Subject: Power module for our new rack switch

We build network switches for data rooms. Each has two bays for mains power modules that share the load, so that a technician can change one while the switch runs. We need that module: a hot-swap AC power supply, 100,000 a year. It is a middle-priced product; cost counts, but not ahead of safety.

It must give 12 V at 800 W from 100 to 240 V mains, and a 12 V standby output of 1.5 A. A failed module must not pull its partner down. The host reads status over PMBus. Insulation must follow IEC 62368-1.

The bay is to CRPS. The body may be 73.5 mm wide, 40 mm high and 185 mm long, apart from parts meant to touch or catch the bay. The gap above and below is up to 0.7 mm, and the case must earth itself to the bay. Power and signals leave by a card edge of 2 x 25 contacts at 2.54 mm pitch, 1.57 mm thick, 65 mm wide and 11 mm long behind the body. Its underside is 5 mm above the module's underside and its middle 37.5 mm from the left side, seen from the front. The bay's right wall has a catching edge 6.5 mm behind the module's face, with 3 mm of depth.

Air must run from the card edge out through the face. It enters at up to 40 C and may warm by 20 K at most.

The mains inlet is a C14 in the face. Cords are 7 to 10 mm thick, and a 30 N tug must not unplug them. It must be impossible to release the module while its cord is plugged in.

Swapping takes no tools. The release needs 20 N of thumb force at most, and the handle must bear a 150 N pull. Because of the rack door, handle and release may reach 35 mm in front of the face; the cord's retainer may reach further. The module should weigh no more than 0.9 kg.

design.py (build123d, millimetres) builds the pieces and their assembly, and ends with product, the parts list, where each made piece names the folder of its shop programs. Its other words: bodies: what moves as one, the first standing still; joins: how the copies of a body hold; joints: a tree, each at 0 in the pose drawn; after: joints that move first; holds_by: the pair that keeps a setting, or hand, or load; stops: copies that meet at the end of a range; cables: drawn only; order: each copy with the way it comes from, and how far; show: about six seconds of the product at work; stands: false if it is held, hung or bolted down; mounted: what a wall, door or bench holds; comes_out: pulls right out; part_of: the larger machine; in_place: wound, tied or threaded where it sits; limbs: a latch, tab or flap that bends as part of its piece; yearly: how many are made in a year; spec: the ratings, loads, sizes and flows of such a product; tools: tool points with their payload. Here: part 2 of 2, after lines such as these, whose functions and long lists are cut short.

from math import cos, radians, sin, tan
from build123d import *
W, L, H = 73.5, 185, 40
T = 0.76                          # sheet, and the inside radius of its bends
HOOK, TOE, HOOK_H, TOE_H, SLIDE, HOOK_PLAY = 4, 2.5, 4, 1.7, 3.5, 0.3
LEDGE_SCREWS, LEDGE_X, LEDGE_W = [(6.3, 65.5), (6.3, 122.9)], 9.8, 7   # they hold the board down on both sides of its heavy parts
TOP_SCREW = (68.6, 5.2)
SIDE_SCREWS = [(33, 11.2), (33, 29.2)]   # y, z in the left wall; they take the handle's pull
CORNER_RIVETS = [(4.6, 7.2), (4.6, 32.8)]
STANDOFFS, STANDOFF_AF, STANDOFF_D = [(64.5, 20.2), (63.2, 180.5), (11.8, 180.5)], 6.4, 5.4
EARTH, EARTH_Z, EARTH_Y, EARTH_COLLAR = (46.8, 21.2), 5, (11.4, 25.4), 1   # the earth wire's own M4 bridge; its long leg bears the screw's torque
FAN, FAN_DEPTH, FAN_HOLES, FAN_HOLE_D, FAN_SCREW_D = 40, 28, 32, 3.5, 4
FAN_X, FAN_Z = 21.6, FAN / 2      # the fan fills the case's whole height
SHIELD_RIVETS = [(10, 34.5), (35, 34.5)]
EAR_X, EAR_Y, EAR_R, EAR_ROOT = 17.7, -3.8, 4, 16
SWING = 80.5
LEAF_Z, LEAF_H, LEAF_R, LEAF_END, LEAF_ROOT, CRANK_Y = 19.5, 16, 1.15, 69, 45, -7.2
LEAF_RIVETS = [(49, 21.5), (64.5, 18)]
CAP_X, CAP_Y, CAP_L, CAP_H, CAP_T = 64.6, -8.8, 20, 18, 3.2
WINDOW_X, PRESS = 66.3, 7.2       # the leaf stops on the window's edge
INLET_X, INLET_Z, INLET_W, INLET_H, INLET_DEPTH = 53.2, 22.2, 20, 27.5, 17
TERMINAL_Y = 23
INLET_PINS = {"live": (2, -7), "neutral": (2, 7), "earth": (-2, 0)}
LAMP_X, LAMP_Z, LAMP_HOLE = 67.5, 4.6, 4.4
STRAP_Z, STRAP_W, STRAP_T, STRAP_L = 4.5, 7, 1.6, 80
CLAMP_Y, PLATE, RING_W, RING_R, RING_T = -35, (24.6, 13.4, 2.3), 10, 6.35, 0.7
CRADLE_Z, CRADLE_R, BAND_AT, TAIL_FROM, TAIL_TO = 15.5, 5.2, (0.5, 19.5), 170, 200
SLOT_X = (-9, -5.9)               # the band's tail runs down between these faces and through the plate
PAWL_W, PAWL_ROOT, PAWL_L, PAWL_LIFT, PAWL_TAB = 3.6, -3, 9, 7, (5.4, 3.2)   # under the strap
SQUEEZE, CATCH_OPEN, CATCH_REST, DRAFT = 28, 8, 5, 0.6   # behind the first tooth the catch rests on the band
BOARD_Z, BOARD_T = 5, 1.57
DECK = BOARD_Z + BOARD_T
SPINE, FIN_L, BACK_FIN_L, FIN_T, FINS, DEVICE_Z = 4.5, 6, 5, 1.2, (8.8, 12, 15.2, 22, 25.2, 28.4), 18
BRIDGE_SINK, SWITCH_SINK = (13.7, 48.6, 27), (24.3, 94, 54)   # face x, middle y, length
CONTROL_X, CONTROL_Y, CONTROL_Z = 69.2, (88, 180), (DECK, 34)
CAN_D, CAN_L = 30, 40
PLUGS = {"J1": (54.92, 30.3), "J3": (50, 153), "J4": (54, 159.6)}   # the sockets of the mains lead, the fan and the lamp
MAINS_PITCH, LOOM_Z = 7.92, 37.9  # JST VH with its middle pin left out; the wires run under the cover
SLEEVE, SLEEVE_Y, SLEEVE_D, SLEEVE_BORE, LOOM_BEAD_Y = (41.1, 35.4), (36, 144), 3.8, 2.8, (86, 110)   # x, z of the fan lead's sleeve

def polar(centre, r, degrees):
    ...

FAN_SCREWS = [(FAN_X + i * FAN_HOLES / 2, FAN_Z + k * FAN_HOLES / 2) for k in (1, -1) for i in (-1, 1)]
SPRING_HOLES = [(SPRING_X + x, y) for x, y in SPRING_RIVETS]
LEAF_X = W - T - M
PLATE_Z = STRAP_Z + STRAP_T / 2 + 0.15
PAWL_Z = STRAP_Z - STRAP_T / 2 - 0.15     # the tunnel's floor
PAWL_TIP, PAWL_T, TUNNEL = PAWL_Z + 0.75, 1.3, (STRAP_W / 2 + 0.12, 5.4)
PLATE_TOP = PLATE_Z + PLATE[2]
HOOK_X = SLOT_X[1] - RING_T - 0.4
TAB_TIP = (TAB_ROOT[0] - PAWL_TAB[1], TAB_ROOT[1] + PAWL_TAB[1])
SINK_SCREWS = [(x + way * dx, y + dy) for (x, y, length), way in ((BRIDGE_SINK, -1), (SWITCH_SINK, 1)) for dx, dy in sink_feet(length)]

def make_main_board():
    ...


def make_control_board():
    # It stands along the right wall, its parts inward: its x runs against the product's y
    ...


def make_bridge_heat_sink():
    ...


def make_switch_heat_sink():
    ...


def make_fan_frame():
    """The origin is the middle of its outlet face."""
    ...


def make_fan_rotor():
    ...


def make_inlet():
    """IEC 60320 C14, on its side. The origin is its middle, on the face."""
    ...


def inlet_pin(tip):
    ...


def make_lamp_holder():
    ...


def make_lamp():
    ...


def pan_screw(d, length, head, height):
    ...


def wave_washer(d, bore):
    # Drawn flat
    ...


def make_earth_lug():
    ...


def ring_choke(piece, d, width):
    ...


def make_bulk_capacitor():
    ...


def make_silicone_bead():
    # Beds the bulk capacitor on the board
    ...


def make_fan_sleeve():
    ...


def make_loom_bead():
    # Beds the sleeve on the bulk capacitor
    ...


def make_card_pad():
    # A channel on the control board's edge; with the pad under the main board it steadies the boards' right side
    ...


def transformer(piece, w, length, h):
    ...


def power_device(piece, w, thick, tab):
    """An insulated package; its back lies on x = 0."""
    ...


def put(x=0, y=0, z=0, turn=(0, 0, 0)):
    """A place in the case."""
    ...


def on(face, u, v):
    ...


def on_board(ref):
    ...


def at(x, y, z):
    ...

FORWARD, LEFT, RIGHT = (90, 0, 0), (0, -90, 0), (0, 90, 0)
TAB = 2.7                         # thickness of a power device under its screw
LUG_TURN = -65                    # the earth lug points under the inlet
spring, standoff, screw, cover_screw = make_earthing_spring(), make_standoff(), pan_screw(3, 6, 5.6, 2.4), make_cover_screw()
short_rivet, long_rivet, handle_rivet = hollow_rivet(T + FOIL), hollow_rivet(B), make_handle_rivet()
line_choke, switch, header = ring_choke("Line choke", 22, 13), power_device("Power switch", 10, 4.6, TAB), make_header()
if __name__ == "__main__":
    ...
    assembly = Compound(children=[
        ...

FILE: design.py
        put() * make_card_pad(),  # Card pad-1
        put(z=BOARD_Z) * make_main_board(),  # Main board-1
        put(CONTROL_X + BOARD_T) * Plane((0, 0, 0), x_dir=(0, -1, 0), z_dir=(-1, 0, 0)).location * make_control_board(),  # Control board-1
        on_board("D1") * make_bridge_heat_sink(),  # Bridge heat sink-1
        put(*SWITCH_SINK[:2], DECK) * make_switch_heat_sink(),  # Switch heat sink-1
        put(FAN_X, T, FAN_Z) * make_fan_frame(),  # Fan frame-1

        put(FAN_X, T, FAN_Z, (-90, 0, 0)) * make_fan_rotor(),  # Fan rotor-1
        put() * make_fan_sleeve(),  # Fan sleeve-1
        put() * make_loom_bead(),  # Loom bead-1
        put(INLET_X, 0, INLET_Z) * make_inlet(),  # Inlet-1
        *[put(INLET_X + x, 0, INLET_Z + z) * inlet_pin(1) for x, z in (INLET_PINS["live"], INLET_PINS["neutral"])],  # Inlet pin
        put(INLET_X + INLET_PINS["earth"][0], 0, INLET_Z) * inlet_pin(-2),  # Earth pin-1
        put(LAMP_X, 0, LAMP_Z, FORWARD) * make_lamp_holder(),  # Lamp holder-1
        put(LAMP_X, 4, LAMP_Z, FORWARD) * make_lamp(),  # Status LED-1
        put(*EARTH, EARTH_Z, (0, 0, LUG_TURN + 180)) * make_earth_lug(),  # Earth lug-1
        put(*EARTH, EARTH_Z + 0.8) * wave_washer(9, 4.3),  # Earth washer-1
        put(*EARTH, EARTH_Z + 1.3) * pan_screw(4, 5, 8, 3.1),  # Earth screw-1
        *[on_board(ref) * line_choke for ref in ("L1", "L2")],  # Line choke
        on_board("L3") * ring_choke("Boost choke", 29, 13.6),  # Boost choke-1
        on_board("C1") * make_bulk_capacitor(),  # Bulk capacitor-1
        *[on_board("C1") * Location((0, CAN_L - 14, 0), turn) * make_silicone_bead() for turn in (0, 180)],  # Silicone bead
        on_board("T1") * transformer("Main transformer", 34, 28, 28),  # Main transformer-1
        on_board("T2") * transformer("Standby transformer", 16, 20, 22),  # Standby transformer-1
        on_board("D1") * power_device("Bridge rectifier", 22, 3.5, TAB),  # Bridge rectifier-1
        on_board("D2") * power_device("Boost diode", 10, 4.6, TAB),  # Boost diode-1
        on_board("Q1") * switch,  # Boost switch-1
        *[on_board(ref) * switch for ref in ("Q2", "Q3")],  # Power switch
        *[on_board(ref) * header for ref in ("J5", "J6")],  # Header
        *[put(x, y) * standoff for x, y in STANDOFFS],  # Standoff
        *[put(x, y, DECK) * screw for x, y in STANDOFFS],  # Board screw
        *[put(x, y, DECK) * pan_screw(3, 4, 5.6, 2.4) for x, y in LEDGE_SCREWS],  # Ledge screw
        *[put(x, y, BOARD_Z, (180, 0, 0)) * screw for x, y in SINK_SCREWS],  # Sink screw
        *[on_board(ref) * Location((-TAB, 0, DEVICE_Z), LEFT) * screw for ref in ("D1", "Q1", "D2", "Q2", "Q3")],  # Device screw
        *[put(x, 0, z, FORWARD) * pan_screw(FAN_SCREW_D, 10, 6.6, 2.6) for x, z in FAN_SCREWS],  # Fan screw
        *[place * cover_screw for place in (on("top", *TOP_SCREW), *[on("left", z, y) for y, z in SIDE_SCREWS])],  # Cover screw
        *[on("right", y, z) * long_rivet for y, z in LEAF_RIVETS + CORNER_RIVETS],  # Wall rivet
        *[on("floor", y, x) * short_rivet for x, y in SHIELD_RIVETS + SPRING_HOLES],  # Foil rivet
        *[on("top", x, y) * short_rivet for x, y in SPRING_HOLES],  # Foil rivet
        *[put(FAN_X + way * EAR_X, EAR_Y, FAN_Z, (0, way * 90, 0)) * handle_rivet for way in (-1, 1)],  # Handle rivet
        *[put(FAN_X + way * (EAR_X - T), EAR_Y, FAN_Z, (0, -way * 90, 0)) * wave_washer(7, 3.2) for way in (-1, 1)],  # Wave washer
    ])


def made(name, material, finish, **more):
    return {name: {"folder": name.lower().replace(" ", "_"), "material": material, "finish": finish, **more}}


def bought(name, sold_as, finish="zinc steel", **more):
    return {name: {"bought": sold_as, "finish": finish, **more}}


def copies(name, count, first=1):
    return [f"{name}-{k}" for k in range(first, first + count)]


def step(names, way, travel):
    return {"put": [names] if isinstance(names, str) else names, "from": way, "travel": travel}


def lead(d, colour, *points):
    return {"d": d, "finish": colour + " plastic", "through": [["frame", at(*p), way] for p, way in points]}


def into_plug(ref, pin):
    x, y = PLUGS[ref]
    return [((x + 2 * pin, y, z), MZ) for z in (DECK + 14, DECK)]


def in_sleeve(wire):
    x, z = polar(SLEEVE, 0.8, 45 + 90 * wire)
    return [((x, y, z), PY) for y in SLEEVE_Y]


def terminal(pole):
    return INLET_X + INLET_PINS[pole][0], TERMINAL_Y, INLET_Z + INLET_PINS[pole][1]


PX, PY, PZ, MX, MY, MZ = [1, 0, 0], [0, 1, 0], [0, 0, 1], [-1, 0, 0], [0, -1, 0], [0, 0, -1]
STEEL, SPRING_STEEL = "galvanised steel DX51D", "stainless spring steel 301"
FAN_UNIT, INLET_UNIT = "fan 40 x 28 12 V 12 W 28 CFM 650 Pa, PWM", "IEC 60320 C14 inlet 250 V 10 A"
RTV = "flame-retardant RTV silicone"
ON_SINK = ["Boost switch-1", "Boost diode-1", "Power switch-1", "Power switch-2"]
(LIVE_X, MAINS_Y), NEUTRAL_X = PLUGS["J1"], PLUGS["J1"][0] - MAINS_PITCH
WOUND = ["Line choke-1", "Line choke-2", "Boost choke-1", "Main transformer-1", "Standby transformer-1", "Bulk capacitor-1"]

product = {
    "name": "800 W AC hot-swap switch power supply", "yearly": 100000, "part_of": "network switch", "stands": False, "mounted": ["Base-1"],
    "pieces": {
        **made("Base", "galvanised steel S250GD", "zinc steel", set=True), **made("Cover", STEEL, "zinc steel"),
        **made("Fan shield", "stainless steel 304", "stainless steel"),
        **made("Earthing spring", SPRING_STEEL, "stainless steel", flexible=True),
        **made("Latch leaf", "stainless steel 420", "stainless steel", flexible=True),
        **made("Thumb cap", "PC-ABS V0", "#25b4c2 plastic"),
        **made("Handle core", "stainless steel 420", "stainless steel"), **made("Handle grip", "PC-ABS V0", "black plastic"),
        **made("Retainer strap", "PA6 V0", "black plastic"), **made("Cord clamp", "PA6 V0", "black plastic"),
        **made("Rating label", "PET", "white plastic"), **made("Airflow label", "PET", "white plastic"),
        **made("Floor liner", "PC V0", "black plastic", flexible=True), **made("Wall liner", "PC V0", "black plastic"),
        **made("Top liner", "PC V0", "black plastic"), **bought("Liner tape", "double-sided foam tape 0.8", "white rubber", material="foam"),

        **bought("Board pad", "self-adhesive flame-retardant rubber pad 3.5", "black rubber", material="rubber"),
        **bought("Card pad", "self-adhesive flame-retardant rubber edge channel for 1.6", "black rubber", material="rubber"),
        **made("Main board", "FR4", "green"), **made("Control board", "FR4", "green"),
        **made("Bridge heat sink", "aluminium 6063-T6", "aluminium"), **made("Switch heat sink", "aluminium 6063-T6", "aluminium"),
        **bought("Fan frame", FAN_UNIT, "black plastic", material="PBT-GF30 V0", grams=32),
        **bought("Fan rotor", FAN_UNIT, "black plastic", material="PBT-GF30 V0", grams=18),
        **bought("Fan sleeve", "silicone-coated glass-braid sleeving 600 V 200 C, wall 0.5", "black plastic", grams=1),
        **bought("Inlet", INLET_UNIT, "black plastic", material="PA6-GF30 V0", grams=7),
        **bought("Inlet pin", INLET_UNIT, "nickel", material="brass C260"), **bought("Earth pin", INLET_UNIT, "nickel", material="brass C260"),
        **bought("Lamp holder", "snap-in holder for a 3 mm LED", "black plastic", material="PA6 V0"),
        **bought("Status LED", "LED 3", "dark green plastic"),
        **bought("Earth lug", "toothed ring terminal M4, 1.5 mm2", "tin", material="brass C260"), **bought("Earth washer", "DIN137 M4"),
        **bought("Line choke", "common-mode choke 2 x 4 mH 10 A 2.5 W", "copper", grams=22),
        **bought("Boost choke", "boost choke 270 uH, 10 A rms, 15 A peak, 7 W", "copper", grams=52),
        **bought("Bulk capacitor", "electrolytic capacitor 470 uF 450 V 30 x 40", "black plastic", grams=44),
        **bought("Silicone bead", RTV, "white rubber", material="silicone"), **bought("Loom bead", RTV, "white rubber", material="silicone"),
        **bought("Main transformer", "resonant transformer 16:1:1, ferrite, 9 W loss", "yellow plastic", grams=105),
        **bought("Standby transformer", "flyback transformer EF20 upright, for 12 V 2.2 A, 1.5 W loss", "yellow plastic", grams=16),
        **bought("Bridge rectifier", "low-drop bridge rectifier GBU 600 V 25 A 14 W", "black plastic", grams=4),
        **bought("Boost switch", "MOSFET 600 V 60 mOhm TO-220F 8 W", "black plastic", grams=2),
        **bought("Boost diode", "SiC diode 650 V 8 A TO-220F 4 W", "black plastic", grams=2),
        **bought("Power switch", "MOSFET 600 V 170 mOhm TO-220F 4 W", "black plastic", grams=2),
        **bought("Header", "right-angle pin header 2 x 11, 2 mm", "black plastic", grams=1),
        **bought("Standoff", "self-clinching standoff M3 x 5 for thin sheet, hexagon head", material="cold-heading steel C10C",
                 threads=[{"male": False, "d": 3, "pitch": 0.5, "from": [0, 0, BOARD_Z], "to": [0, 0, 0]}]),
        # The machine screws carry a thread-locking patch, and the power devices lie in thermal grease
        **bought("Board screw", "ISO7045 M3x6"), **bought("Sink screw", "ISO7045 M3x6"), **bought("Device screw", "ISO7045 M3x6"),
        **bought("Ledge screw", "ISO7045 M3x4"), **bought("Earth screw", "ISO7045 M4x5"),
        **bought("Fan screw", "thread-forming fan screw 4 x 10, small pan head", material="cold-heading steel C10C",
                 threads=[{"male": True, "d": FAN_SCREW_D, "pitch": -1.4, "from": [0, 0, 0], "to": [0, 0, -10]}]),
        **bought("Cover screw", "undercut countersunk cross-head screw M3 x 4", material="cold-heading steel C10C",
                 threads=[{"male": True, "d": 3, "pitch": 0.5, "from": [0, 0, -0.5], "to": [0, 0, -4]}]),
        **bought("Wall rivet", "countersunk tubular rivet 3 x 3", "blackened steel", material="cold-heading steel C10C", set=True),
        **bought("Foil rivet", "countersunk tubular rivet 3 x 2.5", "blackened steel", material="cold-heading steel C10C", set=True),
        **bought("Wave washer", "DIN137 M3"), **bought("Handle rivet", "semi-tubular shoulder rivet 3 x 4.5", material="cold-heading steel C10C", set=True)},
    "bodies": {"frame": ["Base-1"], "handle": ["Handle core-1", "Handle grip-1"], "rotor": ["Fan rotor-1"], "clamp": ["Cord clamp-1"]},

    # The standoffs are clinched; the handle's rivets are set over the core and are free in both holes; the LED clips into its holder
    "joins": [*[["Base-1", name, "stake"] for name in copies("Standoff", 3)],
              *[[name, "Base-1", "stake"] for name in copies("Wall rivet", 4) + copies("Foil rivet", 4) + copies("Handle rivet", 2)],
              *[[name, "Cover-1", "stake"] for name in copies("Foil rivet", 2, 5)],
              ["Handle grip-1", "Handle core-1", "overmould"], ["Thumb cap-1", "Latch leaf-1", "snap"],
              ["Retainer strap-1", "Base-1", "snap"], ["Lamp holder-1", "Base-1", "snap"], ["Status LED-1", "Lamp holder-1", "press"],
              ["Rating label-1", "Cover-1", "glue"], ["Airflow label-1", "Base-1", "glue"],
              ["Wall liner-1", "Cover-1", "glue"], ["Wall liner-2", "Base-1", "glue"], ["Top liner-1", "Cover-1", "glue"],
              ["Liner tape-1", "Base-1", "glue"], ["Floor liner-1", "Liner tape-1", "glue"], ["Fan sleeve-1", "Loom bead-1", "glue"],
              ["Board pad-1", "Floor liner-1", "glue"], ["Card pad-1", "Control board-1", "glue"],
              *[[name, "Main board-1", "solder"] for name in WOUND + ON_SINK + ["Bridge rectifier-1"] + copies("Header", 2)],
              *[[name, "Main board-1", "glue"] for name in ["Boost choke-1", "Main transformer-1"] + copies("Silicone bead", 2)],
              *[[name, "Bulk capacitor-1", "glue"] for name in copies("Silicone bead", 2) + ["Loom bead-1"]],
              *[[name, "Control board-1", "solder"] for name in copies("Header", 2)]],
    "joints": [{"name": "handle", "type": "hinge", "on": "frame", "moves": "handle", "at": at(FAN_X, EAR_Y, FAN_Z), "axis": PX,
                "range": [-SWING, SWING], "holds_by": ["Wave washer-1", "Handle core-1"]},
               {"name": "fan", "type": "hinge", "on": "frame", "moves": "rotor", "at": at(FAN_X, FAN_DEPTH / 2, FAN_Z), "axis": PY},
               # Toward the plug the pawl clicks over the teeth by itself; it is lifted only to slide the clamp away
               {"name": "clamp", "type": "slide", "on": "frame", "moves": "clamp", "at": at(INLET_X, CLAMP_Y, STRAP_Z), "axis": MY,
                "range": [-24.5, 38], "comes_out": True, "after": {"pawl": PAWL_LIFT}, "holds_by": ["pawl", "Retainer strap-1"]}],
    "stops": [{"joint": "handle", "at": -SWING, "between": ["Handle grip-1", "Fan screw-1"]},
              {"joint": "handle", "at": SWING, "between": ["Handle grip-1", "Fan screw-3"]},
              {"joint": "latch", "at": PRESS, "between": ["latch", "Base-1"]}],
    # Each limb bends along its whole length, and does not turn about its root
    "limbs": [{"name": "latch", "of": "Latch leaf-1", "box": [[CAP_X - 3, CAP_Y - CAP_L, -LEAF_H], [W + 4, LEAF_ROOT, LEAF_H]],
               "at": at(LEAF_X, LEAF_ROOT, LEAF_Z), "axis": MZ, "range": [0, PRESS], "with": ["Thumb cap-1"]},
              {"name": "pawl", "of": "Cord clamp-1", "box": [[-PAWL_TAB[0] / 2 - 0.05, -2, PAWL_ROOT + 0.3], [PAWL_TAB[0] / 2 + 0.05, PLATE_Z - 0.3, TAB_TIP[1] + 1]],
               "at": at(INLET_X, CLAMP_Y - PAWL_ROOT - 0.3, PAWL_Z - PAWL_T / 2), "axis": PX, "range": [0, PAWL_LIFT]},
              {"name": "catch", "of": "Cord clamp-1", "box": [[-13, PLATE_TOP + 0.3, -RING_W], [HOOK_X + 0.2, 16.8, RING_W]],
               "at": at(INLET_X + SLOT_X[0] - 0.5, CLAMP_Y, PLATE_TOP + 0.3), "axis": MY, "range": [0, CATCH_OPEN]},
              # Closing, the ring's teeth push the catch aside by themselves; the range ends at the first click, after which its tail unrolls into the slot
              {"name": "ring", "of": "Cord clamp-1", "box": [[-8, CRADLE_Z - 0.3, -RING_W], [9, 30, RING_W]],
               "at": at(INLET_X + RING_R - RING_T / 2, CLAMP_Y, CRADLE_Z - 0.3), "axis": MY, "range": [0, SQUEEZE], "after": {"catch": CATCH_OPEN}}],
    # The inlet comes wired, soldered and sleeved, with its lug and its plug; the fan's and the lamp's wires end in plugs, and the lamp's run in a sleeve
    "cables": [lead(2.6, "brown", (terminal("live"), PX), ((60, 22.5, 26), PZ), ((58, 27, 34), PY), *[((LIVE_X, MAINS_Y, DECK + z), MZ) for z in (20, 0)]),
               lead(2.6, "blue", (terminal("neutral"), PZ), ((50, 25, 36), MX), *[((NEUTRAL_X, MAINS_Y, DECK + z), MZ) for z in (20, 0)]),
               lead(2.6, "green", (terminal("earth"), PX), ((57, 19.5, 21), PX), ((64.8, 17, 16), MY), ((64.8, 12, 9), MZ), ((57, 9, 6.8), MX),
                    ((*polar(EARTH, 11, LUG_TURN), EARTH_Z + 1.6), [*polar((0, 0), 1, LUG_TURN + 180), 0])),
               *[lead(1.1, colour, ((9.5 + 1.2 * k, T + FAN_DEPTH, LOOM_Z), PY), ((25, 33.5 - 1.2 * k, LOOM_Z), PX), *in_sleeve(k), *into_plug("J3", k))
                 for k, colour in enumerate(("black", "red", "yellow", "blue"))],
               *[lead(1.1, colour, ((LAMP_X + 2.5 * k - 1.25, 8, LAMP_Z), PY), *[((69.3 + 1.2 * k, y, DECK + 2.5), PY) for y in (15, 74)],
                      *[((66 + 1.2 * k, y, LOOM_Z - 1), PY) for y in (87, 145)], *into_plug("J4", k)) for k, colour in enumerate(("black", "white"))]],
    "order": [{"put": ["Base-1"]},
              step(copies("Standoff", 3), MZ, 10),
              step("Fan shield-1", PZ, 45), step("Earthing spring-1", PZ, 45),
              step(copies("Foil rivet", 4), MZ, 10),
              {"put": ["Latch leaf-1"], "path": [[-3.8, 0, 0], [0, -80, 0]]},
              step(copies("Wall rivet", 4), PX, 10), step("Thumb cap-1", MY, 20),
              {"group": "handle", "steps": [{"put": ["Handle core-1"]}, step("Handle grip-1", MY, 20)]}, step("@handle", MY, 20),
              step(copies("Wave washer", 2), PZ, 8),
              step("Handle rivet-1", MX, 10), step("Handle rivet-2", PX, 6),
              step("Lamp holder-1", MY, 5), {"put": ["Status LED-1"], "path": [[0, 5, 0], [0, 0, 10], [0, 15, 0], [0, 0, 35]]},
              step("Wall liner-2", MX, 10), step("Liner tape-1", PZ, 45), step("Floor liner-1", PZ, 45), step("Board pad-1", PZ, 45),
              {"group": "bridge", "steps": [{"put": ["Bridge heat sink-1"]}, step("Bridge rectifier-1", PX, 10), step("Device screw-1", PX, 10)]},
              {"group": "switches", "steps": [{"put": ["Switch heat sink-1"]}, step(ON_SINK, MX, 10), step(copies("Device screw", 4, 2), MX, 10)]},
              {"group": "control", "steps": [{"put": ["Control board-1"]}, step(copies("Header", 2), MX, 10)]},
              {"group": "board", "steps": [{"put": ["Main board-1"]}, step("@bridge", PZ, 35), step("@switches", PZ, 35), step(copies("Sink screw", 4), MZ, 10),
                                           step("@control", PZ, 35), step(WOUND, PZ, 35), {"put": copies("Silicone bead", 2), "in_place": "poured"}]},
              step("@board", PZ, 45), step(copies("Board screw", 3) + copies("Ledge screw", 2), PZ, 40),
              step("Earth lug-1", PZ, 40), step("Earth washer-1", PZ, 40), step("Earth screw-1", PZ, 40),
              step(["Inlet-1", "Inlet pin-1", "Inlet pin-2", "Earth pin-1"], PZ, 40),
              step(["Fan frame-1", "Fan rotor-1"], PZ, 45), step(copies("Fan screw", 4), MY, 12),
              step("Card pad-1", PZ, 10), step("Fan sleeve-1", PZ, 10), {"put": ["Loom bead-1"], "in_place": "poured"},
              {"group": "cover", "steps": [{"put": ["Cover-1"]}, step("Wall liner-1", PX, 10), step("Top liner-1", MZ, 45),
                                           step("Earthing spring-2", MZ, 45), step(copies("Foil rivet", 2, 5), PZ, 10)]},
              {"put": ["@cover"], "path": [[0, SLIDE, 0], [0, 0, 45]]}, step("Cover screw-1", PZ, 10), step(copies("Cover screw", 2, 2), MX, 10),
              step("Rating label-1", PZ, 10), step("Airflow label-1", MY, 10), step("Retainer strap-1", MY, 10), step("Cord clamp-1", MY, 60)],
    "show": [{"move": {"catch": CATCH_OPEN}, "seconds": 0.2}, {"move": {"ring": SQUEEZE}, "seconds": 0.4}, {"move": {"catch": CATCH_REST}, "seconds": 0.2},
             {"light": True, "seconds": 0.4}, {"move": {"fan": 1440}, "seconds": 1.8, "steady": True},
             {"move": {"catch": CATCH_OPEN}, "seconds": 0.2}, {"move": {"ring": 0}, "seconds": 0.3}, {"move": {"catch": 0, "pawl": PAWL_LIFT}, "seconds": 0.2},
             {"move": {"clamp": 25}, "seconds": 0.6}, {"move": {"handle": -SWING}, "seconds": 0.6}, {"move": {"handle": 0}, "seconds": 0.6},
             {"move": {"latch": PRESS}, "seconds": 0.5}, {"move": {"latch": 0}, "seconds": 0.3}],
    # It is rated for 100 to 240 V, and the air carries off its loss at 100 V
    "spec": {"volts": 230, "watts": 800, "grams": 750,
             "mates": [["Base-1", "CRPS"], ["Inlet-1", "C14"], ["Base-1", "fan 40 seat"]],
             "swap": {"pull": MY, "grip": "Handle grip-1", "release": "latch", "tools": False},
             "air": {"in": PY, "watts": 90, "rise": 15},
             "loads": [{"on": "Handle grip-1", "newtons": 150, "way": MY}]}}
